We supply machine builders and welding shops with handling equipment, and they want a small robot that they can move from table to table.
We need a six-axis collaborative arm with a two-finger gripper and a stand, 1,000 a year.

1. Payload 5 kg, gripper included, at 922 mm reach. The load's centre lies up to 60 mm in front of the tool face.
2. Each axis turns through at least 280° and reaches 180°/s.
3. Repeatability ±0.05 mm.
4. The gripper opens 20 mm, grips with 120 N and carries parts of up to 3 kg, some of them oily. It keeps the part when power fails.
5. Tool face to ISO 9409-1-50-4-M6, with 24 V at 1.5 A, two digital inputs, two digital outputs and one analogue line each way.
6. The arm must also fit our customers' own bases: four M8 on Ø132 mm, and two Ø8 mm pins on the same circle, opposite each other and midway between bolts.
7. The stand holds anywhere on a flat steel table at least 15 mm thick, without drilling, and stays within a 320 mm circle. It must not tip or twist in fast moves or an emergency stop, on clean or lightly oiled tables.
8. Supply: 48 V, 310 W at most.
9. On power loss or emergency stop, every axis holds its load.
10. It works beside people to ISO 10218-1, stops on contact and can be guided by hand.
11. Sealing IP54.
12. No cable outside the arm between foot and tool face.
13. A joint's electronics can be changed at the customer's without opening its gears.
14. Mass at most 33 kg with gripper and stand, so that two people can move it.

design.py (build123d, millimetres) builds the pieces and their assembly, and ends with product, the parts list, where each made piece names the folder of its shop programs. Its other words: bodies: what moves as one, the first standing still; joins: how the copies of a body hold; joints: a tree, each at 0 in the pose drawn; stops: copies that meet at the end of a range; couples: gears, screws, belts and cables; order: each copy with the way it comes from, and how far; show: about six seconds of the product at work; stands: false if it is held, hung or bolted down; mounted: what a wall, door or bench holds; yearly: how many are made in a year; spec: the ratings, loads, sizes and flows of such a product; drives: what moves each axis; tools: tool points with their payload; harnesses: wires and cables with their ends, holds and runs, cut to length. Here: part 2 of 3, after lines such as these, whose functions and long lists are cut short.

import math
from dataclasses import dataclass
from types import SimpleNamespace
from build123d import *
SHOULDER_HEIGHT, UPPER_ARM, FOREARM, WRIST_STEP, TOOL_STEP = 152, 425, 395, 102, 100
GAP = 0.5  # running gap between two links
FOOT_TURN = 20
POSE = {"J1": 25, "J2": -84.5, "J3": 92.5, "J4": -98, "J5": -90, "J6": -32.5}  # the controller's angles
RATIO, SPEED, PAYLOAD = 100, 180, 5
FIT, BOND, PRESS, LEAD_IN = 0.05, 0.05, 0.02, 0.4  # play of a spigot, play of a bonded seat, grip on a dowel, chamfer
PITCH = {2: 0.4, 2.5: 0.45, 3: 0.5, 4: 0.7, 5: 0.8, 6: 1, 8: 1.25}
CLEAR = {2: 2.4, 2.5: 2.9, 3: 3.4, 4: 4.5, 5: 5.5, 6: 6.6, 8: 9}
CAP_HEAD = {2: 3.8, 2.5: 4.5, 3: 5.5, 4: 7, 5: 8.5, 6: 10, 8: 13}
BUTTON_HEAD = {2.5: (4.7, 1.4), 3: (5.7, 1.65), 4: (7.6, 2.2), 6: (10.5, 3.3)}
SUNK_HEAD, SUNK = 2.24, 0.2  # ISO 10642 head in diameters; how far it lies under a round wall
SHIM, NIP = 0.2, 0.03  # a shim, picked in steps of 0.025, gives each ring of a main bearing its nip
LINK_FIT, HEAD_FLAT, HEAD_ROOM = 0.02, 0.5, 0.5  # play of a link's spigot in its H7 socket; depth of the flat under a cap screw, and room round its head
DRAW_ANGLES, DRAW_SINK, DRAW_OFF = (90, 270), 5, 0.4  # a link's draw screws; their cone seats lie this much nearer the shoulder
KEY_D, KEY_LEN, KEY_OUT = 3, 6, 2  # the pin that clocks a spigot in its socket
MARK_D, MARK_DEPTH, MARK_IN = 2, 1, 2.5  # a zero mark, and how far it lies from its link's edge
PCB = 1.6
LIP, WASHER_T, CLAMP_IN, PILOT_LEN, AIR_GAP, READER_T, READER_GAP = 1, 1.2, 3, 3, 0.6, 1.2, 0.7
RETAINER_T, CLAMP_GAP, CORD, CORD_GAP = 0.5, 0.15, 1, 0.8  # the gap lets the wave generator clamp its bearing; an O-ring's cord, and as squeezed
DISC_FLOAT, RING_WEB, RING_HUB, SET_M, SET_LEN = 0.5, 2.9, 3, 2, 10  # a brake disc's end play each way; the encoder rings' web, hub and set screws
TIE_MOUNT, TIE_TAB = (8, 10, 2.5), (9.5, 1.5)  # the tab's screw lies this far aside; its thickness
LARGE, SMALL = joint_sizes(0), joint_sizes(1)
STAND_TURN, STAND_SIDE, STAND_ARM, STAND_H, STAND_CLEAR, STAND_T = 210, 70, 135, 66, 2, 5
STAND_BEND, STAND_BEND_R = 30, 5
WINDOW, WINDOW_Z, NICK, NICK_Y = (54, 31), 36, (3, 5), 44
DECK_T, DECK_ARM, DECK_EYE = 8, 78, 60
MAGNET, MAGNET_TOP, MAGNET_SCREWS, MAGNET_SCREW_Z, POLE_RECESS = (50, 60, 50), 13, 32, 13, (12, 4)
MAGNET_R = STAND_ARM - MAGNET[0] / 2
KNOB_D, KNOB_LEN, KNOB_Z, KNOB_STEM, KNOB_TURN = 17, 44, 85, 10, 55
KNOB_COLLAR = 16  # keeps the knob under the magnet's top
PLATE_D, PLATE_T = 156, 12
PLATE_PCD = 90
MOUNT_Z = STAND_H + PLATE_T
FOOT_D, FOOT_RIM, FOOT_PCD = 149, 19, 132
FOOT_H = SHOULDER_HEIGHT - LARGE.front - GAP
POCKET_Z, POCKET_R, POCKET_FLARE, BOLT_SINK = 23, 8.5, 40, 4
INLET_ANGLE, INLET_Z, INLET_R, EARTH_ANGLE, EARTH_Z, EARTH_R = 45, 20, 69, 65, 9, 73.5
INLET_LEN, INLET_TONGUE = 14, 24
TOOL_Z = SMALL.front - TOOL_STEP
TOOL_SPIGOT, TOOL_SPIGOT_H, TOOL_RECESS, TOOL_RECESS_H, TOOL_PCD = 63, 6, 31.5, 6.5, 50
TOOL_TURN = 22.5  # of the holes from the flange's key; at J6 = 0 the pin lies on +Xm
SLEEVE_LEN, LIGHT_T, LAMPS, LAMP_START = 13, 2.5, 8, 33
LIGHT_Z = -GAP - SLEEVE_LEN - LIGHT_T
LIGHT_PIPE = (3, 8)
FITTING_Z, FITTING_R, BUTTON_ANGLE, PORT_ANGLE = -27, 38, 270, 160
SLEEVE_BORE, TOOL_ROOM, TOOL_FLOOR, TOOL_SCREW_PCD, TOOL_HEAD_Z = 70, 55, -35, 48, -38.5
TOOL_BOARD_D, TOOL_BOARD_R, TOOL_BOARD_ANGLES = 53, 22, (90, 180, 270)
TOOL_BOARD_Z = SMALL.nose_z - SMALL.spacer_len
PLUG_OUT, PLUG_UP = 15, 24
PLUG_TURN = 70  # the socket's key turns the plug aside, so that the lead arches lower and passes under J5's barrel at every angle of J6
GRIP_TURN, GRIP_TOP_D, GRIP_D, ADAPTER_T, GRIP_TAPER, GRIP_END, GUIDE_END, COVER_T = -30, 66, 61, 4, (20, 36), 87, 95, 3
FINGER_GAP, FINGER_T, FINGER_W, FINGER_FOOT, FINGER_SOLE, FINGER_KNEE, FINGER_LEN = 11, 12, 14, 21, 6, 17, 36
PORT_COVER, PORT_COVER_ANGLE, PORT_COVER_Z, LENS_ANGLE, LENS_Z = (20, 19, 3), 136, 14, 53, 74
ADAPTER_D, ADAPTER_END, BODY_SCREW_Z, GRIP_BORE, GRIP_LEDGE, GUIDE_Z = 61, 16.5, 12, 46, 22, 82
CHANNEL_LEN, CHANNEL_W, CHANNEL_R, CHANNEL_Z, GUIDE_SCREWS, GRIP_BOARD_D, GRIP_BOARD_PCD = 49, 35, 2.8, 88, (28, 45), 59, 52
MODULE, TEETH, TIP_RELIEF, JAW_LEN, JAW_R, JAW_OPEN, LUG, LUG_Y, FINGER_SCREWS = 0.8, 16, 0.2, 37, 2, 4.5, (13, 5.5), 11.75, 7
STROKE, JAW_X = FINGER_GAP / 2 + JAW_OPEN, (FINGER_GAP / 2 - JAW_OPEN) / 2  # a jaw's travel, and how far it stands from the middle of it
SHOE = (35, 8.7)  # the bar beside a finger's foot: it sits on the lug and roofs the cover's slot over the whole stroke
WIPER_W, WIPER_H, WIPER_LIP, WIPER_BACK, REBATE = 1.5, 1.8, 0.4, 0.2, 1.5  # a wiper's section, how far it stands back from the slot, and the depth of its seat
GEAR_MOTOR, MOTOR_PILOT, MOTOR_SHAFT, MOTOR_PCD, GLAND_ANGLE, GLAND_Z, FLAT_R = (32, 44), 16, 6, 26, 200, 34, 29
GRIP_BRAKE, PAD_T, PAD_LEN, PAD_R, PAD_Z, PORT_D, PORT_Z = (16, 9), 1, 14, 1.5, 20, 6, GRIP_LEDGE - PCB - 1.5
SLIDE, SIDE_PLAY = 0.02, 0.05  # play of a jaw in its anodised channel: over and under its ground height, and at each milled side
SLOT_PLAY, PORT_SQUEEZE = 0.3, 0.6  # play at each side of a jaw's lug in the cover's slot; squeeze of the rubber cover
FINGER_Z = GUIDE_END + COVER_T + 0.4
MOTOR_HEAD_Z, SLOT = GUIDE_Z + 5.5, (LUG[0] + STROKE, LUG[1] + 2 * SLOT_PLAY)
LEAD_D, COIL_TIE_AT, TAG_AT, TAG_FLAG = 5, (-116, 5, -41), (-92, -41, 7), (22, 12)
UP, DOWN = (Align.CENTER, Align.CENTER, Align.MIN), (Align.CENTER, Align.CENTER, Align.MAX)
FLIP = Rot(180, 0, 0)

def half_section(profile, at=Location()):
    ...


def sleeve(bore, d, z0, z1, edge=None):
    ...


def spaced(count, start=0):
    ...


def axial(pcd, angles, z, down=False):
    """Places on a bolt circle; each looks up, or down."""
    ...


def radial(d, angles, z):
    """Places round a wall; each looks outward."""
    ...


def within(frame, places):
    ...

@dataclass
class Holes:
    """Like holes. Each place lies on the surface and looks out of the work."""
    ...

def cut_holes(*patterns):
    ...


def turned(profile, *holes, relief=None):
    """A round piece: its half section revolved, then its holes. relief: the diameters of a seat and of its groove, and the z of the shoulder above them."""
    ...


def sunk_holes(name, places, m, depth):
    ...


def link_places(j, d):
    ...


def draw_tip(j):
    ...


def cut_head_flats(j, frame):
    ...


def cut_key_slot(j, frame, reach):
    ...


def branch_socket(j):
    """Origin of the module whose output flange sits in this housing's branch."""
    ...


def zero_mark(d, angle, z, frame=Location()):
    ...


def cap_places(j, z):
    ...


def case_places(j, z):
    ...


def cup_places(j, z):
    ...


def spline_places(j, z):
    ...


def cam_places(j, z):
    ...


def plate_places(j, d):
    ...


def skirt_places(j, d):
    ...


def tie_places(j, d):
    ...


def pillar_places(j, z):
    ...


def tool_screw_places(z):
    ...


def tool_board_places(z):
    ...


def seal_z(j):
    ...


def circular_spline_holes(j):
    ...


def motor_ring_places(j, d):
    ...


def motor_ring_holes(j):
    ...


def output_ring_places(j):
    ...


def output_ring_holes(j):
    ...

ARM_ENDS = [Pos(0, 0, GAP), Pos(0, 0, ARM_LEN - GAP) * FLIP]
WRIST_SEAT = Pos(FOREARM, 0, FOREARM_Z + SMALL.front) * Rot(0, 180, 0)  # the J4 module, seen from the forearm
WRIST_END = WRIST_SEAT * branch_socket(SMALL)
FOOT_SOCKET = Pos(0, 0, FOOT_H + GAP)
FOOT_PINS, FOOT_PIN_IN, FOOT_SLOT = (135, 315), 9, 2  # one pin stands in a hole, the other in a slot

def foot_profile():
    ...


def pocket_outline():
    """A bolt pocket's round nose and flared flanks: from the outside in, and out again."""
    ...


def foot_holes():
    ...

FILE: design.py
def make_foot():
    a, b, c, d = pocket_outline()
    with BuildSketch() as pocket:
        with BuildLine():
            Polyline(c, d, a, b)
            ThreePointArc(b, (FOOT_PCD / 2 - POCKET_R, 0), c)
        make_face()
    with BuildPart() as foot:
        revolve(half_section(foot_profile()), Axis.Z)
        with BuildSketch(Plane.XY.offset(POCKET_Z)):
            with PolarLocations(0, 4):
                add(pocket.sketch)
        extrude(amount=FOOT_H, mode=Mode.SUBTRACT)
        with BuildSketch():
            with PolarLocations(FOOT_PCD / 2, 1, FOOT_PINS[1]):
                SlotCenterToCenter(FOOT_SLOT, 8 + FIT / 2)
        extrude(amount=FOOT_PIN_IN, mode=Mode.SUBTRACT)
        cut_head_flats(LARGE, FOOT_SOCKET)
        cut_key_slot(LARGE, FOOT_SOCKET, LARGE.socket_t)
        cut_holes(*foot_holes())
    return foot.part


def plate_screw_places(z):
    return axial(PLATE_PCD, spaced(6, STAND_TURN - FOOT_TURN), z)


def round_plate_profile():
    return sleeve(0, PLATE_D, 0, PLATE_T, 0.5)


def round_plate_holes():
    return [Holes("foot bolts", axial(FOOT_PCD, spaced(4), PLATE_T), 8, PLATE_T, tap=True),
            Holes("locating pins", axial(FOOT_PCD, FOOT_PINS, PLATE_T), 8, PLATE_T, ream=True, tight=PRESS),
            sunk_holes("deck screws", plate_screw_places(PLATE_T), 6, PLATE_T)]


def make_round_plate():
    return turned(round_plate_profile(), *round_plate_holes())


def deck_holes():
    return [Holes("plate screws", axial(PLATE_PCD, spaced(6), DECK_T), 6, DECK_T, tap=True)]


def make_stand_deck():
    with BuildPart() as deck:
        with BuildSketch():
            RegularPolygon(STAND_SIDE - STAND_T, 3, major_radius=False, rotation=60)
            RegularPolygon(DECK_ARM - 2, 3, major_radius=False, mode=Mode.INTERSECT)
            Circle(DECK_EYE / 2, mode=Mode.SUBTRACT)
        extrude(amount=DECK_T)
        cut_holes(*deck_holes())
    return deck.part


WING_OUT = MAGNET[1] / 2 + STAND_T
WING_WAY = Vector(1, 0).rotate(Axis.Z, 90 - STAND_BEND)
SIDE_CORNER = Vector(STAND_SIDE, (STAND_SIDE * WING_WAY.Y - WING_OUT) / WING_WAY.X)
WING_LEN = STAND_ARM - SIDE_CORNER.dot(WING_WAY)


def magnet_screw_places(out, sides=(1, -1)):
    return [Pos(x * MAGNET_SCREWS / 2, side * out, MAGNET_SCREW_Z) * Rot(-90 * side, 0, 0) for side in sides for x in (1, -1)]


def make_stand_side():
    tip = SIDE_CORNER + WING_WAY * WING_LEN
    with BuildPart() as side:
        with BuildSketch(Plane.XY.offset(STAND_CLEAR)):
            with BuildLine():
                FilletPolyline((tip.X, -tip.Y), (SIDE_CORNER.X, -SIDE_CORNER.Y), SIDE_CORNER, tip, radius=STAND_BEND_R)
                offset(amount=STAND_T, side=Side.LEFT)
            make_face()
        extrude(amount=STAND_H - STAND_CLEAR)
        with BuildSketch(Plane.YZ):
            with Locations((0, WINDOW_Z)):
                SlotOverall(*WINDOW)
            with Locations((NICK_Y, STAND_H), (-NICK_Y, STAND_H)):
                Rectangle(NICK[0], 2 * NICK[1])
        extrude(amount=STAND_SIDE, mode=Mode.SUBTRACT)
        for way in (1, -1):
            places = within(Rot(0, 0, way * (90 - STAND_BEND)) * Pos(MAGNET_R, 0, 0), magnet_screw_places(WING_OUT, [-way]))
            cut_holes(Holes("magnet screws", places, CLEAR[6], STAND_T))
    return side.part


def magnet_holes():
    return [Holes("side screws", magnet_screw_places(MAGNET[1] / 2), 6, 9, tap=True)]


def make_magnet():
    with BuildPart() as magnet:
        Box(*MAGNET, align=UP)
        chamfer(magnet.edges().filter_by(Axis.Z), 1)
        with BuildSketch(Plane.YZ.offset(MAGNET[0] / 2)):  # recess between the poles
            with Locations((0, POLE_RECESS[1])):
                SlotOverall(*POLE_RECESS)
        extrude(amount=-2, mode=Mode.SUBTRACT)
        cut_holes(*magnet_holes(), Holes("spindle", [Pos(0, 0, MAGNET[2])], KNOB_COLLAR + 0.1, 10),
                  Holes("spare threads", [Pos(MAGNET[0] / 2, y, 18) * Rot(0, 90, 0) for y in (-22, 22)], 5, 4))
    return magnet.part


def make_magnet_top():
    with BuildPart() as top:
        with Locations((0, 0, MAGNET[2])):
            Box(MAGNET[0], MAGNET[1] - 1, MAGNET_TOP, align=UP)
        fillet(top.edges().filter_by(Axis.Z) + top.edges().group_by(Axis.Z)[-1], 2)
        cut_holes(Holes("spindle", [Pos(0, 0, MAGNET[2] + MAGNET_TOP)], KNOB_STEM + 0.1, MAGNET_TOP))
    return top.part


def make_magnet_knob():
    with BuildPart() as knob:
        with Locations((0, 0, KNOB_Z)):
            Cylinder(KNOB_D / 2, KNOB_LEN, rotation=(0, 90, 0))
        fillet(knob.edges().filter_by(GeomType.CIRCLE), 6)
        revolve(half_section(sleeve(0, KNOB_STEM, MAGNET[2] - 10, KNOB_Z)), Axis.Z)
        revolve(half_section(sleeve(0, KNOB_COLLAR, MAGNET[2] - 10, MAGNET[2] - 0.1)), Axis.Z)
    return knob.part


def make_supply_socket():
    with BuildPart() as inlet:
        revolve(half_section([(0, -INLET_LEN), (20, -INLET_LEN), (20, 0), (26, 0), (26, 4, 0.5), (23, 4), (23, 20, 0.5), (19, 20), (19, 8), (0, 8)]), Axis.Z)
        with Locations((3.6, 0, -INLET_LEN)):  # the tongue that its leads are tied to
            Box(2, 6, INLET_TONGUE, align=DOWN)
        cut_holes(Holes("contacts", axial(10, spaced(6), 8), 2, 6))
    return inlet.part


# ================================================================ tool flange
def tool_flange_profile():
    j, shoulder = SMALL, TOOL_Z + TOOL_SPIGOT_H
    neck, seat_end = SLEEVE_BORE - BOND, j.nose_z - 0.5
    return [(0, TOOL_Z + TOOL_RECESS_H), (TOOL_RECESS, TOOL_Z + TOOL_RECESS_H), (TOOL_RECESS, TOOL_Z, 0.5), (TOOL_SPIGOT, TOOL_Z, 0.5), (TOOL_SPIGOT, shoulder),
            (j.barrel_d, shoulder, 1), (j.barrel_d, LIGHT_Z), (neck, LIGHT_Z), (neck, -GAP, LEAD_IN), (j.spigot_d, -GAP, 0.5), (j.spigot_d, seat_end),
            (TOOL_ROOM, seat_end), (TOOL_ROOM, TOOL_FLOOR), (0, TOOL_FLOOR)]


TOOL_BOLTS, TOOL_PIN = spaced(4, TOOL_TURN + 45), [TOOL_TURN + 90]


def light_places(d):
    return radial(d, spaced(LAMPS, LAMP_START), LIGHT_Z + 1.8)


def tool_flange_holes():
    d, wall = SMALL.barrel_d, (SMALL.barrel_d - TOOL_ROOM) / 2 + 1
    return [Holes("tool bolts", axial(TOOL_PCD, TOOL_BOLTS, TOOL_Z, down=True), 6, 8.5, tap=True, blind=True),
            Holes("tool pin", axial(TOOL_PCD, TOOL_PIN, TOOL_Z, down=True), 6, 6.5, blind=True, ream=True),  # H7
            Holes("flange screws", tool_screw_places(TOOL_Z), CLEAR[4], TOOL_FLOOR - TOOL_Z, seat=(7.5, TOOL_HEAD_Z - TOOL_Z)),
            Holes("light ways", light_places(SLEEVE_BORE), LIGHT_PIPE[0], LIGHT_PIPE[1] + 1), zero_mark(d, 180 + TOOL_TURN, LIGHT_Z - MARK_IN),
            Holes("button and socket", radial(d, (BUTTON_ANGLE, PORT_ANGLE), FITTING_Z), 8, wall, tap=True, fine=0.75, seat=(12, d / 2 - FITTING_R))]


def make_tool_flange():
    with BuildPart() as flange:
        revolve(half_section(tool_flange_profile()), Axis.Z)
        cut_key_slot(SMALL, Location(), KEY_OUT)
        cut_holes(*tool_flange_holes())
    return flange.part


def flange_sleeve_profile():
    return sleeve(SLEEVE_BORE, SMALL.barrel_d, -GAP - SLEEVE_LEN, -GAP, 0.3)


def make_flange_sleeve():
    return turned(flange_sleeve_profile())


def make_light_ring():
    return turned(sleeve(SLEEVE_BORE + 0.4, SMALL.barrel_d, 0, LIGHT_T))


def make_light_pipe():
    return turned(sleeve(0, LIGHT_PIPE[0] - BOND, -LIGHT_PIPE[1], 0, 0.2))


def make_tool_board():
    with BuildPart() as board:
        with BuildSketch():
            Circle(TOOL_BOARD_D / 2)
            Circle(SMALL.board_bore / 2, mode=Mode.SUBTRACT)
            with PolarLocations(TOOL_SCREW_PCD / 2 + 2, 4, 45):
                SlotCenterToCenter(4, 5.4, mode=Mode.SUBTRACT)
        extrude(amount=PCB)
        cut_holes(Holes("screws", within(FLIP, tool_board_places(-PCB)), SMALL.pillar_m + 0.2, PCB))
    return board.part


def make_panel_button():
    return turned([(0, -11), (8, -11), (8, 0), (11, 0), (11, 2.2, 0.3), (8.5, 2.2), (8.5, 3, 0.5), (0, 3)])


def make_tool_socket():
    return turned([(0, -11), (8, -11), (8, 0), (11, 0), (11, 2.5), (8, 2.5), (8, 8), (0, 8)])


def make_tool_plug():
    with BuildPart() as plug:
        revolve(half_section([(8, 2.5), (12, 2.5, 0.5), (12, 9), (10, 9), (10, PLUG_OUT + 5, 2), (0, PLUG_OUT + 5), (0, 8), (8, 8)]), Axis.Z)
        with Locations(Pos(0, 0, PLUG_OUT) * Rot(0, -90, 0)):
            Cone(4.6, 3.4, PLUG_UP, align=UP)
    return plug.part


# ================================================================ gripper
GRIP_SEAT = Pos(0, 0, TOOL_Z) * Rot(0, 0, GRIP_TURN) * FLIP  # the gripper, seen from the tool flange
ADAPTER_BOLTS, ADAPTER_PIN = [GRIP_TURN - a for a in TOOL_BOLTS], [GRIP_TURN - a for a in TOOL_PIN]
*BODY_SCREWS, PORT_SCREW = (ADAPTER_BOLTS[0] + a for a in (135, 315, 405, 235))
BOLT_Z, BOLT_BAY = 5, 11


def adapter_profile():
    pilot, spigot = TOOL_RECESS - FIT, ADAPTER_D - FIT
    return [(25, -3), (pilot, -3, LEAD_IN), (pilot, 0), (GRIP_TOP_D, 0, LEAD_IN), (GRIP_TOP_D, ADAPTER_T), (spigot, ADAPTER_T), (spigot, ADAPTER_END, LEAD_IN), (25, ADAPTER_END)]


def adapter_holes():
    return [Holes("tool bolts", axial(TOOL_PCD, ADAPTER_BOLTS, BOLT_Z), CLEAR[6], BOLT_Z),
            Holes("tool pin", axial(TOOL_PCD, ADAPTER_PIN, 0, down=True), 6, 5.5, blind=True, ream=True, tight=PRESS),
            Holes("body screws", radial(ADAPTER_D, [*BODY_SCREWS, PORT_SCREW], BODY_SCREW_Z), 3, 7.5, tap=True, blind=True)]


def make_gripper_adapter():
    with BuildPart() as adapter:
        revolve(half_section(adapter_profile()), Axis.Z)
        with BuildSketch(Plane.XY.offset(BOLT_Z)):  # bays for the bolt heads
            with Locations(*axial(TOOL_PCD + 10, ADAPTER_BOLTS, 0)):
                SlotCenterToCenter(10, BOLT_BAY)
        extrude(amount=ADAPTER_END, mode=Mode.SUBTRACT)
        cut_holes(*adapter_holes())
    return adapter.part


def guide_places(z):
    return [Pos(0, 0, z) * place for place in GridLocations(*GUIDE_SCREWS, 2, 2).local_locations]


def grip_board_places(z):
    return axial(GRIP_BOARD_PCD, spaced(3, 60), z, down=True)


def gripper_body_profile():
    return [(ADAPTER_D, ADAPTER_T, LEAD_IN), (GRIP_TOP_D, ADAPTER_T), (GRIP_TOP_D, GRIP_TAPER[0]), (GRIP_D, GRIP_TAPER[1]), (GRIP_D, GRIP_END, 0.3),
            (GRIP_BORE, GRIP_END, LEAD_IN), (GRIP_BORE, GRIP_LEDGE), (ADAPTER_D, GRIP_LEDGE)]


def gripper_body_holes():
    wall, flat = (GRIP_TOP_D - GRIP_BORE) / 2 + 1.5, GRIP_TOP_D / 2 - FLAT_R
    return [Holes("guide screws", guide_places(GRIP_END), 3, 7, tap=True, blind=True),
            Holes("board screws", grip_board_places(GRIP_LEDGE), 2.5, 5.5, tap=True, blind=True),
            sunk_holes("body screws", radial(GRIP_TOP_D, BODY_SCREWS, BODY_SCREW_Z), 3, 3.5),
            Holes("port cover screw", radial(GRIP_TOP_D, [PORT_SCREW], BODY_SCREW_Z), CLEAR[3], 3.5),
            Holes("service port", radial(GRIP_TOP_D, [PORT_SCREW], PORT_Z), PORT_D, 3.5),
            Holes("cable gland", radial(GRIP_TOP_D, [GLAND_ANGLE], GLAND_Z), 10, wall, tap=True, fine=1, seat=(15, flat)),
            Holes("status lamp", radial(GRIP_TOP_D, [LENS_ANGLE], LENS_Z), 8, wall, tap=True, fine=0.75, seat=(11, flat))]


def make_gripper_body():
    return turned(gripper_body_profile(), *gripper_body_holes())


PORT_COVER_SEAT = radial(GRIP_TOP_D + 2 * PORT_COVER[2], [PORT_SCREW], BODY_SCREW_Z)[0]


def make_port_cover():
    width, height, thickness = PORT_COVER
    aside, top, low = GRIP_TOP_D / 2 * math.radians(PORT_COVER_ANGLE - PORT_SCREW), GRIP_TOP_D - 2 * PORT_SQUEEZE, GRIP_D - 2 * PORT_SQUEEZE
    body = PORT_COVER_SEAT.inverse()
    with BuildPart() as cover:
        with BuildSketch():
            with Locations((BODY_SCREW_Z - PORT_COVER_Z, round(aside))):
                RectangleRounded(height, width, 2)
            Circle(CLEAR[3] / 2, mode=Mode.SUBTRACT)
        extrude(amount=-3 * thickness)
        revolve(half_section([(0, 0), (top, 0), (top, GRIP_TAPER[0]), (low, GRIP_TAPER[1]), (0, GRIP_TAPER[1])], body), Axis(body), mode=Mode.SUBTRACT)
        with Locations((BODY_SCREW_Z - PORT_Z, 0, -thickness)):  # the plug that stops the port
            Cone(PORT_D / 2, PORT_D / 2 + 0.3, (GRIP_TOP_D - ADAPTER_D) / 2 - 0.2, align=DOWN)
    return cover.part


def jaw_guide_profile():
    spigot = GRIP_BORE - FIT
    return [(MOTOR_PILOT, GUIDE_Z, LEAD_IN), (spigot, GUIDE_Z, LEAD_IN), (spigot, GRIP_END), (GRIP_D, GRIP_END), (GRIP_D, GUIDE_END), (MOTOR_PILOT, GUIDE_END)]


def motor_places(z):
    return axial(MOTOR_PCD, (0, 180), z)


def jaw_guide_holes():
    return [Holes("guide screws", guide_places(GUIDE_END), CLEAR[3], GUIDE_END - GRIP_END),
            Holes("motor screws", motor_places(GUIDE_END), CLEAR[3], GUIDE_END - GUIDE_Z, seat=(CAP_HEAD[3] + HEAD_ROOM, GUIDE_END - MOTOR_HEAD_Z))]


PITCH_R, TOOTH_PITCH, PRESSURE, BACKLASH = MODULE * TEETH / 2, MODULE * math.pi, math.radians(20), 0.08
RACK_GAPS = range(-3, 4)
PINION_Z, PINION_W = CHANNEL_Z + 0.3, 6.4
RIB_Y = PITCH_R - MODULE - SIDE_PLAY
JAW_Y, WAY_W = (CHANNEL_W / 2 + RIB_Y) / 2, CHANNEL_W / 2 - RIB_Y


def make_jaw_guide():  # it lies between body and cover with liquid gasket
    with BuildPart() as guide:
        revolve(half_section(jaw_guide_profile()), Axis.Z)
        with BuildSketch(Plane.XY.offset(CHANNEL_Z)):  # a channel for each jaw, with a rib between them: shut at both ends, and smeared with PTFE grease
            with Locations((0, JAW_Y), (0, -JAW_Y)):
                RectangleRounded(CHANNEL_LEN, WAY_W, CHANNEL_R)
        extrude(amount=GUIDE_END - CHANNEL_Z, mode=Mode.SUBTRACT)
        cut_holes(*jaw_guide_holes())
    return guide.part


def round_slot(margin):
    """Length and width of an outline that runs round the cover's slot."""
    return [size + 2 * margin for size in SLOT]


def guide_cover_profile():
    return [(0, 0), (GRIP_D, 0), (GRIP_D, COVER_T, 0.5), (0, COVER_T)]


def guide_cover_holes():
    return [Holes("guide screws", [place * FLIP for place in guide_places(0)], CLEAR[3], COVER_T)]


def make_guide_cover():
    """Keeps the jaws in their channels; their lugs pass through its slots, which end their stroke."""
    with BuildPart() as cover:
        revolve(half_section(guide_cover_profile()), Axis.Z)
        for margin, depth in ((0, COVER_T), (WIPER_BACK + WIPER_W, REBATE)):  # slots, and the wipers' seats
            with BuildSketch():
                with Locations((0, LUG_Y), (0, -LUG_Y)):
                    SlotOverall(*round_slot(margin))
            extrude(amount=depth, mode=Mode.SUBTRACT)
        cut_holes(*guide_cover_holes())
    return cover.part


def make_jaw_wiper():
    """A closed frame round the cover's slot. Its lip is squeezed 0.3 on the jaw's plain top, which lies under all of it at every stroke."""
    flank = WIPER_W - WIPER_LIP
    with BuildPart() as wiper:
        with BuildSketch():
            SlotOverall(*round_slot(WIPER_BACK + WIPER_W))
        extrude(amount=WIPER_H)
        chamfer(wiper.edges().group_by(Axis.Z)[-1], flank)
        with BuildSketch():
            SlotOverall(*round_slot(WIPER_BACK))
        extrude(amount=WIPER_H, mode=Mode.SUBTRACT)
    return wiper.part


def finger_places(z):
    return [Pos(JAW_X + side * FINGER_SCREWS / 2, LUG_Y, z) for side in (-1, 1)]


def jaw_holes():
    return [Holes("finger screws", finger_places(FINGER_Z), 2.5, 5, tap=True, blind=True)]


def make_jaw():
    """Guided on four sides: the plain lands at both ends of its rack run on the rib, and the teeth's tips stand back from it."""
    low, half, slope = CHANNEL_Z + SLIDE, TOOTH_PITCH / 4, math.tan(PRESSURE)
    mouth, root = half + MODULE * slope, half - 1.25 * MODULE * slope
    with BuildPart() as jaw:
        with BuildSketch(Plane.XY.offset(low)):
            with Locations((JAW_X, JAW_Y)):
                RectangleRounded(JAW_LEN, WAY_W - 2 * SIDE_PLAY, JAW_R)
            with Locations((0, PITCH_R - MODULE)):
                Rectangle(2 * RACK_GAPS[-1] * TOOTH_PITCH, 2 * TIP_RELIEF, mode=Mode.SUBTRACT)
            with Locations(*[(k * TOOTH_PITCH, PITCH_R) for k in RACK_GAPS]):
                Polygon((-mouth, -MODULE), (mouth, -MODULE), (root, 1.25 * MODULE), (-root, 1.25 * MODULE), align=None, mode=Mode.SUBTRACT)
        extrude(amount=GUIDE_END - SLIDE - low)
        with BuildSketch(Plane.XY.offset(low)):
            with Locations((JAW_X, LUG_Y)):
                SlotOverall(*LUG)
        extrude(amount=FINGER_Z - low)
        cut_holes(*jaw_holes())
    return jaw.part


def make_pinion():
    base, root, tip = PITCH_R * math.cos(PRESSURE), PITCH_R - 1.25 * MODULE, PITCH_R + MODULE

    def flank(r, side):
        roll = math.acos(min(base / r, 1))
        angle = (TOOTH_PITCH / 2 - BACKLASH) / 2 / PITCH_R + math.tan(PRESSURE) - PRESSURE - math.tan(roll) + roll
        return r * math.cos(angle), side * r * math.sin(angle)

    with BuildSketch() as tooth:
        with BuildLine():
            for side in (1, -1):
                Spline([flank(base + (tip - base) * k / 4, side) for k in range(5)])
            ThreePointArc(flank(tip, 1), (tip, 0), flank(tip, -1))
            Polyline(flank(base, 1), flank(root - 0.2, 1), flank(root - 0.2, -1), flank(base, -1))
        make_face()
    with BuildPart() as pinion:
        with BuildSketch():
            Circle(root)
            with PolarLocations(0, TEETH):
                add(tooth.sketch)
            Circle(MOTOR_SHAFT / 2, mode=Mode.SUBTRACT)
            with Locations((MOTOR_SHAFT / 2, 0)):  # keyway, DIN 6885
                Rectangle(2, 2, mode=Mode.SUBTRACT)
        extrude(amount=PINION_W)
    return pinion.part


def finger_outline():
    x = FINGER_GAP / 2
    return [(x + PAD_T, 0), (x + FINGER_FOOT, 0), (x + FINGER_FOOT, FINGER_SOLE), (x + FINGER_T, FINGER_KNEE), (x + FINGER_T, FINGER_LEN), (x + PAD_T, FINGER_LEN)]


def finger_section():
    with BuildSketch(Plane.XZ) as section:
        Polygon(*finger_outline(), align=None)
        inner, outer = section.vertices().group_by(Axis.Y)[-1].sort_by(Axis.X)
        fillet(outer, 5)
        fillet(section.vertices().sort_by_distance(inner)[0], 2)
        fillet(section.vertices().sort_by_distance((*finger_outline()[3], 0))[0], 12)
    return section.sketch


def finger_holes():
    return [Holes("finger screws", finger_places(FINGER_SOLE), CLEAR[2.5], FINGER_SOLE)]


def make_finger():
    with BuildPart() as finger:
        extrude(finger_section(), amount=FINGER_W / 2, both=True)
        with BuildSketch():  # the shoe, and its bridge to the blade
            with Locations((JAW_X, LUG_Y)):
                Rectangle(*SHOE)
            with Locations((FINGER_GAP / 2 + PAD_T, 0)):
                Rectangle(JAW_X + SHOE[0] / 2 - FINGER_GAP / 2 - PAD_T, LUG_Y, align=Align.MIN)
        extrude(amount=FINGER_SOLE)
        cut_holes(*finger_holes())
    return finger.part


def make_finger_pad():  # it doubles the friction, and keeps up the squeeze once the motor's brake is on
    with BuildPart() as pad:
        with BuildSketch():
            RectangleRounded(PAD_LEN, FINGER_W, PAD_R)
        extrude(amount=PAD_T)
    return pad.part


def make_gripper_board():
    return turned(sleeve(0, GRIP_BOARD_D, 0, PCB), Holes("screws", grip_board_places(0), 2.7, PCB))


def gear_motor_holes():
    return [Holes("face screws", motor_places(GUIDE_Z), 3, 5.5, tap=True)]


def make_gear_motor():
    d, length = GEAR_MOTOR
    back, bore, brake = GUIDE_Z - length, MOTOR_SHAFT + 0.1, GUIDE_Z - length - GRIP_BRAKE[1]
    return turned([(0, brake), (GRIP_BRAKE[0], brake, 0.5), (GRIP_BRAKE[0], back), (d - 1, back, 1), (d - 1, GUIDE_Z - 28), (d, GUIDE_Z - 28), (d, GUIDE_Z, 0.3),
                   (MOTOR_PILOT - FIT, GUIDE_Z), (MOTOR_PILOT - FIT, GUIDE_Z + 3), (bore + 2, GUIDE_Z + 3), (bore + 2, GUIDE_Z - 8), (0, GUIDE_Z - 8)], *gear_motor_holes())


def make_gear_motor_shaft():
    with BuildPart() as shaft:
        revolve(half_section([(0, GUIDE_Z - 8), (MOTOR_SHAFT + 2, GUIDE_Z - 8), (MOTOR_SHAFT + 2, PINION_Z), (MOTOR_SHAFT - BOND / 2, PINION_Z),
                              (MOTOR_SHAFT - BOND / 2, PINION_Z + PINION_W, 0.3), (0, PINION_Z + PINION_W)]), Axis.Z)
        with Locations((MOTOR_SHAFT / 2 - 0.2, 0, PINION_Z)):  # its key
            Box(2, 2 - FIT, PINION_W - 0.4, align=UP)
    return shaft.part


def make_gland():
    with BuildPart() as gland:
        revolve(half_section([(0, -6), (10, -6), (10, 3), (11, 3), (11, 10, 2), (0, 10)]), Axis.Z)
        with BuildSketch():
            RegularPolygon(6, 6, major_radius=False)
        extrude(amount=5)
        Cylinder(LEAD_D / 2, 30, mode=Mode.SUBTRACT)
    return gland.part


def make_coil_tie():
    with BuildPart() as strap:
        with BuildSketch():
            SlotCenterToCenter(LEAD_D, LEAD_D + 2)
            with Locations((-LEAD_D - 2.5, 0)):
                Rectangle(4, 4.5)
            SlotCenterToCenter(LEAD_D, LEAD_D, mode=Mode.SUBTRACT)
        extrude(amount=1.8, both=True)
    return strap.part


def make_lead_tag():
    with BuildPart() as tag:
        with BuildSketch():
            Circle(LEAD_D / 2 + 0.3)
            Rectangle(TAG_FLAG[0], 0.6, align=(Align.MAX, Align.CENTER))
            Circle(LEAD_D / 2, mode=Mode.SUBTRACT)
        extrude(amount=TAG_FLAG[1] / 2, both=True)
    return tag.part


def make_status_lamp():
    return turned([(0, -7), (8, -7), (8, 0), (10.5, 0), (10.5, 1.8, 0.5), (0, 1.8)])


# ================================================================ standard parts
def make_standard(name):
    """A screw, dowel pin or O-ring, by its name."""
    norm, size = name.split()
    d, length = (float(v) for v in size.lstrip("M").split("x"))
    if norm == "ISO2338":
        return turned(sleeve(0, d, 0, length, d / 10))
    if norm == "ORING":
        with BuildPart() as ring:
            Torus((d + length) / 2, length / 2)
        return ring.part
    if norm == "ISO4026":
        head, top, key = [(d, 0)], 0, 0.45 * d
    elif norm == "ISO4762":
        head, top, key = [(d, 0), (CAP_HEAD[d], 0), (CAP_HEAD[d], d, d / 10)], d, 0.8 * d
    elif norm == "ISO7380":
        across, top = BUTTON_HEAD[d]
        head, key = [(d, 0), (across, 0), (across, top / 5), (across * 0.8, top * 0.65), (across / 2, top)], 0.62 * d
    else:
        head, top, key = [(d, -0.62 * d), (SUNK_HEAD * d, 0)], 0, 0.62 * d
    with BuildPart() as screw:
        revolve(half_section([(0, -length), (d, -length, d / 10), *head, (0, top)]), Axis.Z)
        with BuildSketch(Plane.XY.offset(top)):
            RegularPolygon(key / 2, 6, major_radius=False)
        extrude(amount=-0.4 * d, mode=Mode.SUBTRACT)
    return screw.part


# ================================================================ where the modules stand
# CASE is a module's housing side, OUTPUT its flange side, which is clocked to the link that it is screwed to.
MODULES = {1: LARGE, 2: LARGE, 3: LARGE, 4: SMALL, 5: SMALL, 6: SMALL}
BRAKES = {n: j.size for n, j in MODULES.items()} | {1: "Base"}
LINKS = {1: ("shoulder", "base"), 2: ("upper arm", "shoulder"), 3: ("upper arm", "forearm"),
         4: ("forearm", "wrist 1"), 5: ("wrist 1", "wrist 2"), 6: ("wrist 2", "tool")}  # housing's link, flange's link
FOOT = Pos(0, 0, MOUNT_Z) * Rot(0, 0, FOOT_TURN)
CASE, OUTPUT = {}, {}
OUTPUT[1] = FOOT * FOOT_SOCKET
CASE[1] = OUTPUT[1] * Rot(0, 0, INLET_ANGLE + 180 + POSE["J1"])
OUTPUT[2] = CASE[1] * branch_socket(LARGE)
CASE[2] = OUTPUT[2] * Rot(0, 0, 270 + POSE["J2"])
ARM = CASE[2] * branch_socket(LARGE) * Pos(0, 0, -GAP)
CASE[3] = CASE[2] * Pos(UPPER_ARM, 0, 0) * Rot(0, 0, 180)
OUTPUT[3] = CASE[3] * Rot(0, 0, 180 + POSE["J3"])
CASE[4] = OUTPUT[3] * WRIST_SEAT

OUTPUT[4] = CASE[4] * Rot(0, 0, 90 - POSE["J4"])
CASE[5] = OUTPUT[4] * branch_socket(SMALL).inverse()
OUTPUT[5] = CASE[5] * Rot(0, 0, 180 - POSE["J5"])
CASE[6] = OUTPUT[5] * branch_socket(SMALL).inverse()
OUTPUT[6] = CASE[6] * Rot(0, 0, -TOOL_TURN - POSE["J6"])
GRIP = OUTPUT[6] * GRIP_SEAT
BOARDS, TOOL_BOARD = {n: CASE[n] * Pos(0, 0, j.board_z) for n, j in MODULES.items()}, OUTPUT[6] * Pos(0, 0, TOOL_BOARD_Z) * FLIP
SENSE = {1: 1, 2: 1, 3: 1, 4: -1, 5: -1, 6: -1}  # an axis counts about its module's +z or -z

OUT, IN = (0, 0, 1), (0, 0, -1)
PIECES, PLACES, GRIPS, JOINS = {}, {}, {}, []
BODIES = {"base": []}


def point(frame, *xyz):
    return [round(v, 4) for v in (frame * Pos(*xyz)).position]


def way(frame, xyz=OUT):
    return [round(v, 7) for v in (frame * Pos(*xyz)).position - frame.position]


def put(piece, body, places, come=OUT, travel=40, **more):
    """Copies of a piece on a body: a step of the order for each way that they come from."""
    steps = {}
    for place in places if isinstance(places, list) else [places]:
        PLACES.setdefault(piece, []).append(place)
        BODIES.setdefault(body, []).append(last(piece))
        step = {"put": [], **(more if "in_place" in more else {"from": way(place, come), "travel": travel, **more})}
        steps.setdefault(last(piece) if "in_place" in more else tuple(way(place, come)), step)["put"].append(last(piece))
    return list(steps.values())


def last(piece):
    return f"{piece}-{len(PLACES[piece])}"


def copy_in(n, name):
    """The copy of a piece that each module has once."""
    kinds = [BRAKES[k] if "brake" in name else MODULES[k].size for k in range(1, n + 1)]
    return f"{kinds[-1]} {name}-{kinds.count(kinds[-1])}"


def join(a, b, how):
    """Joins the latest copies of two pieces."""
    JOINS.append([last(a), last(b), how])
    return []


def unit(*parts):
    """The parts of one bought unit go in together."""
    return [{**parts[0][0], "put": [copy for part in parts for copy in part[0]["put"]]}]


def group(name, steps, frame, come=OUT, travel=60):
    return [{"group": name, "steps": steps}, {"put": ["@" + name], "from": way(frame, come), "travel": travel}]


def made(name, material, finish):
    PIECES[name] = {"folder": name.lower().replace(" ", "_"), "material": material, "finish": finish}


def bought(name, what, material, finish, grams, **more):
    PIECES[name] = {"bought": what, "material": material, "finish": finish, "grams": grams, **more}


def threads(*patterns):
    return [{"male": False, "d": h.d, "pitch": h.pitch, "from": point(p, 0, 0, 0), "to": point(p, 0, 0, -h.depth)} for h in patterns for p in h.places]


def stud(d, pitch, length):
    return [{"male": True, "d": d, "pitch": pitch, "from": [0, 0, 0], "to": [0, 0, -length]}]


NORMS = {"Cap screw": "ISO4762", "Button screw": "ISO7380", "Countersunk screw": "ISO10642", "Set screw": "ISO4026", "Dowel pin": "ISO2338"}


def screws(kind, m, length, body, frame, places, **more):
    """Cap screws are of class 12.9, set screws 45H, the others 10.9; each goes in with medium threadlocker, but those through the ABS cap plates have a dry nylon patch."""
    PIECES[name := f"{kind} screw M{m}x{length}"] = {"bought": f"{NORMS[kind + ' screw']} M{m}x{length}", **more}
    return put(name, body, within(frame, places), travel=length + 5)


def dowel(d, length, body, place, held_in):
    PIECES[name := f"Dowel pin {d}x{length}"] = {"bought": f"ISO2338 {d}x{length}"}
    return put(name, body, place, travel=length + 5) + join(name, held_in, "press")


def key_pin(j, body, frame, held_in):
    return dowel(KEY_D, KEY_LEN, body, frame * radial(j.spigot_d + 2 * (KEY_OUT - KEY_LEN), [0], j.key_z)[0], held_in)


def link_screws(j, body, frame):
    """The draw screws first, to 1 N m (M4) or 0.4 (M3); then the cap screws crosswise, to 3.3 or 1.4."""
    tip_in = DRAW_SINK / 2 - DRAW_OFF - draw_tip(j) / 2
    return (put(f"{j.size} draw screw", body, within(frame, radial(j.spigot_d + 2 * (j.draw_screw - tip_in), DRAW_ANGLES, j.key_z)), travel=j.draw_screw + 5)
            + screws("Cap", j.link_m, j.link_screw, body, frame, link_places(j, j.spigot_d + 2 * j.link_grip)))


def band(j, body, frame):
    return put(f"{j.size} joint band", body, frame, in_place="opened")  # a closed ring, stretched over the housing into its groove


# ================================================================ the list of pieces
CAST, BAR, WHITE = "aluminium A356", "aluminium 6061-T6", "#e4e4e2 paint"
GEAR_STEEL = "alloy steel 42CrMo4"  # bar that is sold hardened and tempered to 32 HRC: its flanks bear 780 MPa, and the hardest grip gives 700
LARGE_BRAKE = "spring-applied brake {} N m, 48 V 6 W, bore 29, 70 x 13"
for j, column in ((LARGE, 0), (SMALL, 1)):
    s, (size, nominal, average, most) = j.size, ((25, 87, 140, 204), (14, 10, 14, 36))[column]
    made(f"{s} housing", CAST, WHITE)
    made(f"{s} cap ring", BAR, "#e0521c paint")
    made(f"{s} cap plate", "ABS", "#e4e4e2 plastic")
    made(f"{s} cap gasket", "foam", "black rubber")
    made(f"{s} joint band", "silicone", "#dcdcda rubber")
    made(f"{s} output flange", "steel C45", "blackened steel")
    made(f"{s} seal ring", BAR, "aluminium")
    made(f"{s} bearing clamp", "steel C45", "blackened steel")
    made(f"{s} gear case", BAR, "aluminium")
    made(f"{s} motor case", BAR, "aluminium")
    made(f"{s} bearing retainer", "stainless spring steel 301", "stainless steel")
    made(f"{s} rear plate", BAR, "aluminium")
    made(f"{s} motor shaft", "aluminium 7075-T6", "aluminium")
    made(f"{s} cable tube", "stainless steel 304", "stainless steel")
    made(f"{s} drive board", "FR4", "green")
    reducer = f"strain wave reducer, high-torque cup component set {size}, {RATIO} to 1, {nominal} N m at 2000 rpm, {average} N m average, {most} N m peak, hollow wave generator"
    motor = ("frameless torque motor 85 x 18, bore 51, 1.9 N m, 48 V, 3000 rpm", "frameless torque motor 50 x 8, bore 26, 0.25 N m, 48 V, 3000 rpm")[column]
    brake = (LARGE_BRAKE.format(2), "spring-applied brake 0.32 N m, 48 V 3 W, bore 16, 38 x 9")[column]
    encoder = f"dual magnetic ring encoder {j.ring_d}, 17 bit motor and 19 bit absolute output, 3.3 V"
    for name, what, material, finish, grams in (
            ("circular spline", reducer, "ductile iron", "grey steel", (210, 45)),
            ("flexspline", reducer, "alloy steel", "bright steel", (84, 18)),
            ("wave generator", reducer, "bearing steel", "bright steel", (126, 27)),
            ("stator", motor, "laminated silicon steel and copper", "copper", (430, 83)),
            ("rotor", motor, "steel ring with neodymium magnets", "nickel", (155, 33)),
            ("brake magnet", brake, "steel", "blackened steel", (260, 48)),
            ("brake disc", brake, "steel", "grey steel", (34, 10)),
            ("motor encoder ring", encoder, "steel", "blackened steel", (52, 24)),
            ("output encoder ring", encoder, "steel", "blackened steel", (14, 6)),
            ("encoder reader", encoder, "FR4", "blue", (9, 3)),
            ("lip seal", "rotary shaft seal {} x {} x {}, nbr".format(*j.seal), "rubber NBR", "black rubber", (8, 3)),
            ("tube seal", "rotary shaft seal {} x {} x {}, nbr".format(*j.tube_seal), "rubber NBR", "black rubber", (1.1, 0.5)),
            ("inner shim", "shim ring {} x {} x {}".format(*j.inner_shim, SHIM), "spring steel", "bright steel", (2.5, 1.1)),
            ("outer shim", "shim ring {} x {} x {}".format(*j.outer_shim, SHIM), "spring steel", "bright steel", (2.1, 1.2)),
            ("wave washer", f"wave spring washer for a {j.rear_ball[1]} mm bearing", "spring steel", "blackened steel", (1.1, 0.3)),
            ("cable guard", f"rubber grommet sleeve {j.tube_bore:g}", "rubber NBR", "black rubber", (0.3, 0.1)),
            ("cable grip", f"split strain relief grommet for a {j.board_bore} mm hole", "rubber NBR", "black rubber", (0.9, 0.2)),
            ("tie mount", f"screw-on cable tie saddle 8 x 10 for a {j.motor_case_d:.0f} mm round", "PA6", "white plastic", (0.3, 0.3)),
            ("spacer", f"spacer sleeve M{j.pillar_m} x {j.spacer_len}", "aluminium", "aluminium", (0.2, 0.1))):
        bought(f"{s} {name}", what, material, finish, grams[column])
    for name, holes in (("circular spline", circular_spline_holes), ("motor encoder ring", motor_ring_holes), ("output encoder ring", output_ring_holes)):
        PIECES[f"{s} {name}"]["threads"] = threads(*holes(j))
    PIECES[f"{s} O-ring"] = {"bought": f"ORING {j.spline_d}x{CORD}", "material": "rubber NBR"}
    for name, kind, bearing, grams in (("main bearing", "crossed roller", j.cross, (300, 120)), ("front bearing", "sealed thin section ball", j.front_ball, (33, 7)),
                                       ("rear bearing", "sealed thin section ball", j.rear_ball, (25, 4)), ("tube bearing", "sealed thin section ball", j.tube_ball, (4, 1))):
        for ring in ("inner", "outer"):
            bought(f"{s} {name} {ring} ring", "{} bearing {} x {} x {}".format(kind, *bearing), "bearing steel", "ground steel", grams[column] / 2)
    bought(f"{s} draw screw", f"cone point set screw M{j.link_m} x {j.draw_screw}, ISO 4027, 45H", "steel", "blackened steel", (0.4, 0.2)[column],
           threads=stud(j.link_m, PITCH[j.link_m], j.draw_screw - (j.link_m - draw_tip(j)) / 2))
    bought(f"{s} pillar", f"hexagon standoff M{j.pillar_m} x {j.pillar_len}, male and female", "brass", "nickel", (3.2, 1.3)[column],
           threads=stud(j.pillar_m, PITCH[j.pillar_m], j.ear_t + 2 * j.pillar_m - 1) + threads(Holes("", [Pos(0, 0, j.pillar_len)], j.pillar_m, 7)))
for name in ("brake magnet", "brake disc"):  # J1 holds no weight: its brake has fewer springs, so that a stop does not twist the stand on an oiled table
    PIECES[f"Base {name}"] = PIECES[f"Large {name}"] | {"bought": LARGE_BRAKE.format(0.5)}
for name, material, finish in (
        ("Foot", CAST, WHITE), ("Forearm", CAST, WHITE), ("Upper arm", BAR, WHITE), ("Collar", "rubber EPDM", "#6c7078 rubber"),
        ("Round plate", BAR, "aluminium"), ("Stand deck", "mild steel S235", "#85837f paint"), ("Stand side", "mild steel S235", "#85837f paint"),
        ("Tool flange", BAR, "aluminium"), ("Flange sleeve", BAR, "aluminium"), ("Light ring", "acrylic", "#b4d7ff plastic"), ("Tool board", "FR4", "green"),
        ("Gripper adapter", BAR, "#1e2022 anodised aluminium"), ("Gripper body", BAR, "#555553 anodised aluminium"), ("Port cover", "rubber EPDM", "black rubber"),
        ("Jaw guide", BAR, "#1e2022 anodised aluminium"), ("Guide cover", "steel C45", "blackened steel"), ("Jaw", GEAR_STEEL, "blackened steel"),
        ("Pinion", GEAR_STEEL, "blackened steel"), ("Finger", BAR, "#1e2022 anodised aluminium"), ("Finger pad", "rubber NBR", "black rubber"),
        ("Gripper board", "FR4", "green"), ("Jaw wiper", "rubber NBR", "black rubber")):
    made(name, material, finish)
SWITCH_MAGNET = "switchable permanent magnet 50 x 60, 2700 N, with locking knob"
GRIP_MOTOR = "planetary gear motor 32 mm, 24 V 8 W, 250 to 1, 2.25 N m, 18 rpm, with encoder and a spring-applied brake of 0.015 N m"
bought("Magnet", SWITCH_MAGNET, "steel", "#5c636b paint", 1130, threads=threads(*magnet_holes()))
bought("Magnet top", SWITCH_MAGNET, "PA6", "#c9b022 plastic", 42)
bought("Magnet knob", SWITCH_MAGNET, "PA6", "black plastic", 28)
bought("Supply socket", "circular connector M23, 6 pins, panel, 60 V, 20 A, with potted leads and tie tongue", "brass", "nickel", 55, threads=stud(20, 1.5, INLET_LEN))
bought("Guide button", "sealed panel push button 8 mm, 24 V 0.1 A", "brass", "black plastic", 4, threads=stud(8, 0.75, 11))
bought("Tool socket", "circular connector M8 A, 8 pins, panel, front mount, 30 V, 1.5 A", "brass", "nickel", 7, threads=stud(8, 0.75, 11)
       + [{"male": True, "d": 8, "pitch": 1, "from": [0, 0, 2.5], "to": [0, 0, 8]}])
bought("Tool plug", "circular connector plug M8 A, 8 pins, angled, 30 V, 1.5 A", "PA6", "#23263a plastic", 8,
       threads=[{"male": False, "d": 8, "pitch": 1, "from": [0, 0, 2.5], "to": [0, 0, 8]}])
bought("Light pipe", "light pipe {} x {}".format(*LIGHT_PIPE), "PC", "clear", 0.1)
bought("Gear motor", GRIP_MOTOR, "steel", "bright steel", 190, threads=threads(*gear_motor_holes()))
bought("Gear motor shaft", GRIP_MOTOR, "steel", "bright steel", 7)
bought("Gland", "cable gland M10 x 1, 4 to 6 mm", "PA6", "black plastic", 2, threads=stud(10, 1, 6))
bought("Coil tie", "cable tie 3.6 x 100", "PA6", "white plastic", 0.3, flexible=True)
bought("Lead tag", "cable flag label 12 mm", "PVC", "#a9a23c plastic", 0.3, flexible=True)
bought("Status lamp", "LED signal lamp 8 mm, 24 V 10 mA", "PC", "#8a8a88 plastic", 1, threads=stud(8, 0.75, 7))


# ================================================================ the order of assembly
def module_steps(n):
    """A joint, built aside. The two splines are meshed first, with the gear case open; the motor brings the wave generator in last."""
    j, case, out, (fixed, turning), rotor = MODULES[n], CASE[n], OUTPUT[n], LINKS[n], f"J{n} rotor"
    s = j.size + " "

    def bearing(name, inner, outer, z, come):
        return unit(put(f"{s}{name} inner ring", inner, case * Pos(0, 0, z), come), put(f"{s}{name} outer ring", outer, case * Pos(0, 0, z), come))

    shaft = (put(s + "motor shaft", rotor, case) + put(s + "rotor", rotor, case, travel=60) + join(s + "rotor", s + "motor shaft", "glue")
             + bearing("rear bearing", rotor, fixed, j.rear_ball_z, OUT) + join(s + "rear bearing inner ring", s + "motor shaft", "glue")
             + bearing("tube bearing", turning, rotor, j.tube_ball_z, OUT) + join(s + "tube bearing outer ring", s + "motor shaft", "glue")
             + put(s + "tube seal", rotor, case * Pos(0, 0, j.shaft_z), IN) + join(s + "tube seal", s + "motor shaft", "press"))
    motor = (put(s + "motor case", fixed, case) + put(s + "stator", fixed, case) + join(s + "stator", s + "motor case", "glue")
             + group(f"J{n} shaft", shaft, case) + put(s + "wave washer", fixed, case) + put(s + "rear plate", fixed, case)
             + screws("Countersunk", j.plate_m, j.plate_screw, fixed, case, plate_places(j, j.motor_case_d))
             + bearing("front bearing", rotor, fixed, j.front_ball_z, IN) + put(s + "bearing retainer", fixed, case * Pos(0, 0, j.motor_z), IN)
             + put(s + "wave generator", rotor, case, IN) + screws("Cap", j.cam_m, j.cam_screw, rotor, case, cam_places(j, j.cam_z)))
    seal = put(s + "seal ring", fixed, case) + put(s + "lip seal", fixed, case * Pos(0, 0, seal_z(j))) + join(s + "lip seal", s + "seal ring", "press")
    output = (put(s + "output flange", turning, out) + key_pin(j, turning, out, s + "output flange") + group(f"J{n} seal", seal, case)
              + bearing("main bearing", turning, fixed, j.cross_z, OUT) + put(s + "inner shim", turning, out * Pos(0, 0, j.cup_z))
              + put(s + "bearing clamp", turning, out) + put(s + "flexspline", turning, out)
              + screws("Cap", j.cup_m, j.cup_screw, turning, out, cup_places(j, j.boss_z + j.boss_t))
              + put(s + "cable tube", turning, out, travel=60) + join(s + "cable tube", s + "output flange", "press")
              + put(s + "cable guard", turning, out * Pos(0, 0, j.dish_z) * FLIP) + join(s + "cable guard", s + "output flange", "press"))
    cartridge = (put(s + "gear case", fixed, case) + put(s + "circular spline", fixed, case)
                 + screws("Cap", j.spline_m, j.spline_screw, fixed, case, spline_places(j, j.web_z))
                 + put(s + "outer shim", fixed, case * Pos(0, 0, j.cup_z), IN) + group(f"J{n} output", output, case, IN, 130)
                 + put(s + "O-ring", fixed, case * Pos(0, 0, j.neck_top + CORD_GAP / 2), travel=90) + group(f"J{n} motor", motor, case, OUT, 90)
                 + screws("Countersunk", j.plate_m, j.plate_screw, fixed, case, skirt_places(j, j.motor_case_d))
                 + unit(put(f"{BRAKES[n]} brake magnet", fixed, case), put(f"{BRAKES[n]} brake disc", rotor, case))
                 + put(s + "pillar", fixed, within(case, pillar_places(j, j.brake_z + j.ear_t)))
                 + put(s + "motor encoder ring", rotor, case) + screws("Set", SET_M, SET_LEN, rotor, case, motor_ring_places(j, j.top_d + 2 * SET_LEN))
                 + put(s + "output encoder ring", turning, out) + screws("Set", SET_M, RING_HUB, turning, out, output_ring_places(j)))
    return (put(s + "housing", fixed, case) + group(f"J{n} cartridge", cartridge, case, IN, 130)
            + screws("Cap", j.case_m, j.case_screw, fixed, case, case_places(j, j.head_z))
            + put(s + "tie mount", fixed, case, (1, 0, 0)) + screws("Button", 2.5, 5, fixed, case, tie_places(j, j.motor_case_d + 2 * TIE_TAB[1]))
            + put(s + "encoder reader", fixed, case) + put(s + "spacer", fixed, within(case, pillar_places(j, j.reader_z + READER_T)))
            + put(s + "drive board", fixed, BOARDS[n])
            + screws("Button", j.pillar_m, j.board_screw, fixed, case, pillar_places(j, j.board_z + PCB)))


def cable_grip(j, body, place, board):
    """It goes in once the bus is threaded."""
    steps = put(f"{j.size} cable grip", body, place, travel=20)
    GRIPS[board] = last(f"{j.size} cable grip")
    JOINS.append([GRIPS[board], board, "press"])
    return steps


def cap_steps(n):
    j, body, seat = MODULES[n], LINKS[n][0], CASE[n] * Pos(0, 0, MODULES[n].cap_z)
    return (cable_grip(j, body, BOARDS[n], copy_in(n, "drive board"))
            + [step for name in ("gasket", "plate", "ring") for step in put(f"{j.size} cap {name}", body, seat, travel=20)]
            + screws("Countersunk", j.cap_m, j.cap_screw, body, seat, cap_places(j, j.cap_t), finish="zinc steel"))


MAGNETS = axial(2 * MAGNET_R, spaced(3, STAND_TURN + 60), 0)  # one on each of three like arms
INLET, EARTH = FOOT * radial(2 * INLET_R, [INLET_ANGLE], INLET_Z)[0], radial(2 * EARTH_R, [EARTH_ANGLE], EARTH_Z)


def stand_steps():  # deck and sides are welded upside down round three gauge blocks, then painted, before the magnets go in
    steps = put("Stand deck", "base", Rot(0, 0, STAND_TURN) * Pos(0, 0, STAND_H - DECK_T))
    for angle in spaced(3, STAND_TURN):
        steps += put("Stand side", "base", Rot(0, 0, angle), (1, 0, 0)) + join("Stand side", "Stand deck", "weld")
    for k, place in enumerate(MAGNETS, 1):
        steps += unit(put("Magnet", "base", place, (1, 0, 0), 60), put("Magnet top", "base", place), put("Magnet knob", f"knob {k}", place * Rot(0, 0, KNOB_TURN)))
        steps += screws("Button", 6, 12, "base", place, magnet_screw_places(WING_OUT))
    plate = FOOT * Pos(0, 0, -PLATE_T)
    steps += put("Round plate", "base", plate) + screws("Countersunk", 6, 20, "base", plate, plate_screw_places(PLATE_T - SUNK))
    for place in axial(FOOT_PCD, FOOT_PINS, -9):
        steps += dowel(8, 16, "base", FOOT * place, "Round plate")
    return (steps + put("Foot", "base", FOOT) + screws("Cap", 8, 30, "base", FOOT, axial(FOOT_PCD, spaced(4), POCKET_Z - BOLT_SINK), finish="zinc steel")
            + put("Supply socket", "base", INLET) + screws("Button", 4, 8, "base", FOOT, EARTH))


def arm_steps():
    steps = []
    for n in (1, 2):
        steps += group(f"J{n}", module_steps(n), OUTPUT[n]) + link_screws(LARGE, LINKS[n][1], OUTPUT[n]) + band(LARGE, LINKS[n][1], OUTPUT[n])
    low, high = within(ARM, ARM_ENDS)
    tube = put("Upper arm", "upper arm", ARM) + key_pin(LARGE, "upper arm", low, "Upper arm") + key_pin(LARGE, "upper arm", high, "Upper arm")
    steps += group("upper arm tube", tube, ARM) + link_screws(LARGE, "upper arm", low) + put("Collar", "upper arm", low, in_place="opened")
    steps += put("Collar", "upper arm", high, in_place="opened") + group("J3", module_steps(3), ARM)  # both collars are stretched over the tube's free flange
    steps += [{**step, "aside": {"Collar-2": way(high, (0, 0, 30))}} for step in link_screws(LARGE, "upper arm", high)]
    wrist = OUTPUT[3] * WRIST_END
    steps += group("forearm casting", put("Forearm", "forearm", OUTPUT[3]) + key_pin(SMALL, "forearm", wrist, "Forearm"), OUTPUT[3], IN)
    steps += link_screws(LARGE, "forearm", OUTPUT[3]) + band(LARGE, "forearm", OUTPUT[3])
    for n, frame in ((4, wrist), (5, OUTPUT[4]), (6, OUTPUT[5])):
        steps += group(f"J{n}", module_steps(n), frame, IN, 30) + link_screws(SMALL, LINKS[n][0], frame) + band(SMALL, LINKS[n][0], frame)
    return steps


BUTTON, PORT = within(OUTPUT[6], radial(2 * FITTING_R, (BUTTON_ANGLE, PORT_ANGLE), FITTING_Z))
PLUG = PORT * Rot(0, 0, -PLUG_TURN)
GLAND, LAMP = (GRIP * radial(2 * FLAT_R, [angle], z)[0] for angle, z in ((GLAND_ANGLE, GLAND_Z), (LENS_ANGLE, LENS_Z)))
COIL_TIE, TAG = GRIP * Pos(*COIL_TIE_AT) * Rot(60, 0, 0), GRIP * Pos(*TAG_AT) * Rot(0, 55, 0)
JAWS = [GRIP, GRIP * Rot(0, 0, 180)]


def tool_steps():
    at = OUTPUT[6]
    flange = put("Tool flange", "tool", at)
    for place in light_places(SLEEVE_BORE - 0.2):
        flange += put("Light pipe", "tool", at * place, travel=15) + join("Light pipe", "Tool flange", "glue")
    flange += (put("Light ring", "tool", at * Pos(0, 0, LIGHT_Z)) + join("Light ring", "Tool flange", "glue") + put("Flange sleeve", "tool", at)
               + join("Flange sleeve", "Tool flange", "glue") + put("Guide button", "tool", BUTTON) + put("Tool socket", "tool", PORT))
    return (put("Small spacer", "tool", within(at, tool_board_places(SMALL.nose_z))) + put("Tool board", "tool", TOOL_BOARD)
            + screws("Button", SMALL.pillar_m, SMALL.board_screw, "tool", at, tool_board_places(TOOL_BOARD_Z - PCB)) + cable_grip(SMALL, "tool", TOOL_BOARD, "Tool board-1")
            + group("tool flange", flange, at, IN) + screws("Cap", 4, 35, "tool", at, tool_screw_places(TOOL_HEAD_Z)))


def gripper_steps():
    drive = (put("Jaw guide", "tool", GRIP) + unit(put("Gear motor", "tool", GRIP, IN), put("Gear motor shaft", "pinion", GRIP))
             + screws("Cap", 3, 10, "tool", GRIP, motor_places(MOTOR_HEAD_Z)) + put("Pinion", "pinion", GRIP * Pos(0, 0, PINION_Z))
             + join("Pinion", "Gear motor shaft", "glue"))  # the key drives, retaining compound keeps it on
    hand = put("Gripper body", "tool", GRIP) + put("Gland", "tool", GLAND) + put("Status lamp", "tool", LAMP) + group("gripper drive", drive, GRIP)
    for k, frame in enumerate(JAWS, 1):
        hand += put("Jaw", f"jaw {k}", frame)
    cover = put("Guide cover", "tool", GRIP * Pos(0, 0, GUIDE_END))
    for frame in JAWS:
        cover += put("Jaw wiper", "tool", frame * Pos(0, LUG_Y, GUIDE_END + REBATE) * FLIP, travel=10) + join("Jaw wiper", "Guide cover", "glue")
    hand += group("guide cover", cover, GRIP) + screws("Button", 3, 16, "tool", GRIP, guide_places(GUIDE_END + COVER_T))
    for k, frame in enumerate(JAWS, 1):
        hand += put("Finger", f"jaw {k}", frame * Pos(0, 0, FINGER_Z)) + screws("Cap", 2.5, 10, f"jaw {k}", frame, finger_places(FINGER_Z + FINGER_SOLE))
        hand += put("Finger pad", f"jaw {k}", frame * radial(FINGER_GAP, [0], FINGER_Z + PAD_Z + PAD_LEN / 2)[0], (-1, 0, 0), 20) + join("Finger pad", "Finger", "glue")
    hand += put("Gripper board", "tool", GRIP * Pos(0, 0, GRIP_LEDGE - PCB), IN) + screws("Button", 2.5, 6, "tool", GRIP, grip_board_places(GRIP_LEDGE - PCB))
    adapter = put("Gripper adapter", "tool", GRIP) + dowel(6, 10, "tool", GRIP * axial(TOOL_PCD, ADAPTER_PIN, 5, down=True)[0], "Gripper adapter")
    return (group("adapter", adapter, GRIP)
            + screws("Cap", 6, 12, "tool", GRIP, axial(TOOL_PCD, ADAPTER_BOLTS, BOLT_Z)) + group("gripper", hand, GRIP)
            + screws("Countersunk", 3, 8, "tool", GRIP, radial(GRIP_TOP_D - 2 * SUNK, BODY_SCREWS, BODY_SCREW_Z))
            + put("Port cover", "tool", GRIP * PORT_COVER_SEAT) + screws("Button", 3, 10, "tool", GRIP, [PORT_COVER_SEAT], finish="zinc steel") + put("Tool plug", "tool", PLUG)
            + put("Coil tie", "tool", COIL_TIE, in_place="tied") + put("Lead tag", "tool", TAG, in_place="wound"))  # both hang on the lead and sway with it


ORDER = stand_steps() + arm_steps() + tool_steps() + [step for n in MODULES for step in cap_steps(n)] + gripper_steps()


# ================================================================ wiring
# Rails, all of safety extra-low voltage: from the control box to the socket in the foot, and with GND and the CAN pair from board to board.
#   The box holds their fuses, the braking resistor and the stop button; its earth lead goes to the screw in the foot.
#   +48V, the bridges: 12.5 A without end (one large joint at its rating) and 30 A for two seconds, behind a 12.5 A time-lag fuse.
#   WRIST, 48 V: from pin 3 of the elbow board's J1, behind a 5 A time-lag fuse; the three small joints take 3.6 A at their rating.
#   ENABLE, 48 V, 0.75 A, behind 1 A: the brake coils, and the +12V that each board makes for its gate drivers.
#   The stop button cuts +48V and ENABLE by separate contacts. No motor can feed ENABLE, so torque goes and the brakes fall in, whatever a controller does.
#   A hold-to-run button in the box gives ENABLE alone: one brake at a time is then lifted without drive power, to free a person.
#   +24V, 1.7 A, behind 2 A, stays on in a stop: the +3V3 of every controller and encoder, the ring's lamps, and OUTLET, the tool's 1.5 A supply, limited at about 1.8.
# Each joint. Motor: the drive board's bridge, J3, by the motor leads. Encoders: J4, by the encoder lead.
#   Brake: the board's 0.5 A fuse and low-side switch, J5, by the brake leads.
# Tool. Guide button: tool board J3. Gripper: tool board J2, tool socket, gripper lead, gripper board J1;
#   its motor, brake and encoder: bridge, switch and J2; its lamp: J3.
HARNESSES = []
COLOURS = ("red", "black", "yellow", "green", "white", "blue", "brown", "grey")


def about(frame, r, angle, z):
    return point(frame * Rot(0, 0, angle), r, 0, z)


def socket(n, ref, **more):
    return {"board": copy_in(n, "drive board"), "ref": ref, **more}


def leads(copy, place, pitch, by="lead"):
    """Wires that leave a unit along a place's z."""
    return {"on": copy, "by": by, "at": point(place, 0, 0, 0), "out": way(place), "row": way(place, (0, 1, 0)), "pitch": pitch}


def wires(nets, sizes, amps):
    """Pin to pin from end a to end b; the last size and current hold for the nets that follow."""
    return [[net, f"a.{k + 1}", f"b.{k + 1}", f"{sizes[min(k, len(sizes) - 1)]} {COLOURS[k]}", amps[min(k, len(amps) - 1)]] for k, net in enumerate(nets)]


def harness(name, after, a, b, via, wire_list, holds=None, **run):
    HARNESSES.append({"name": name, "after": after, "ends": {"a": a, "b": b}, "holds": holds or {}, "runs": [{"via": ["a", *via, "b"], **run}], "wires": wire_list})
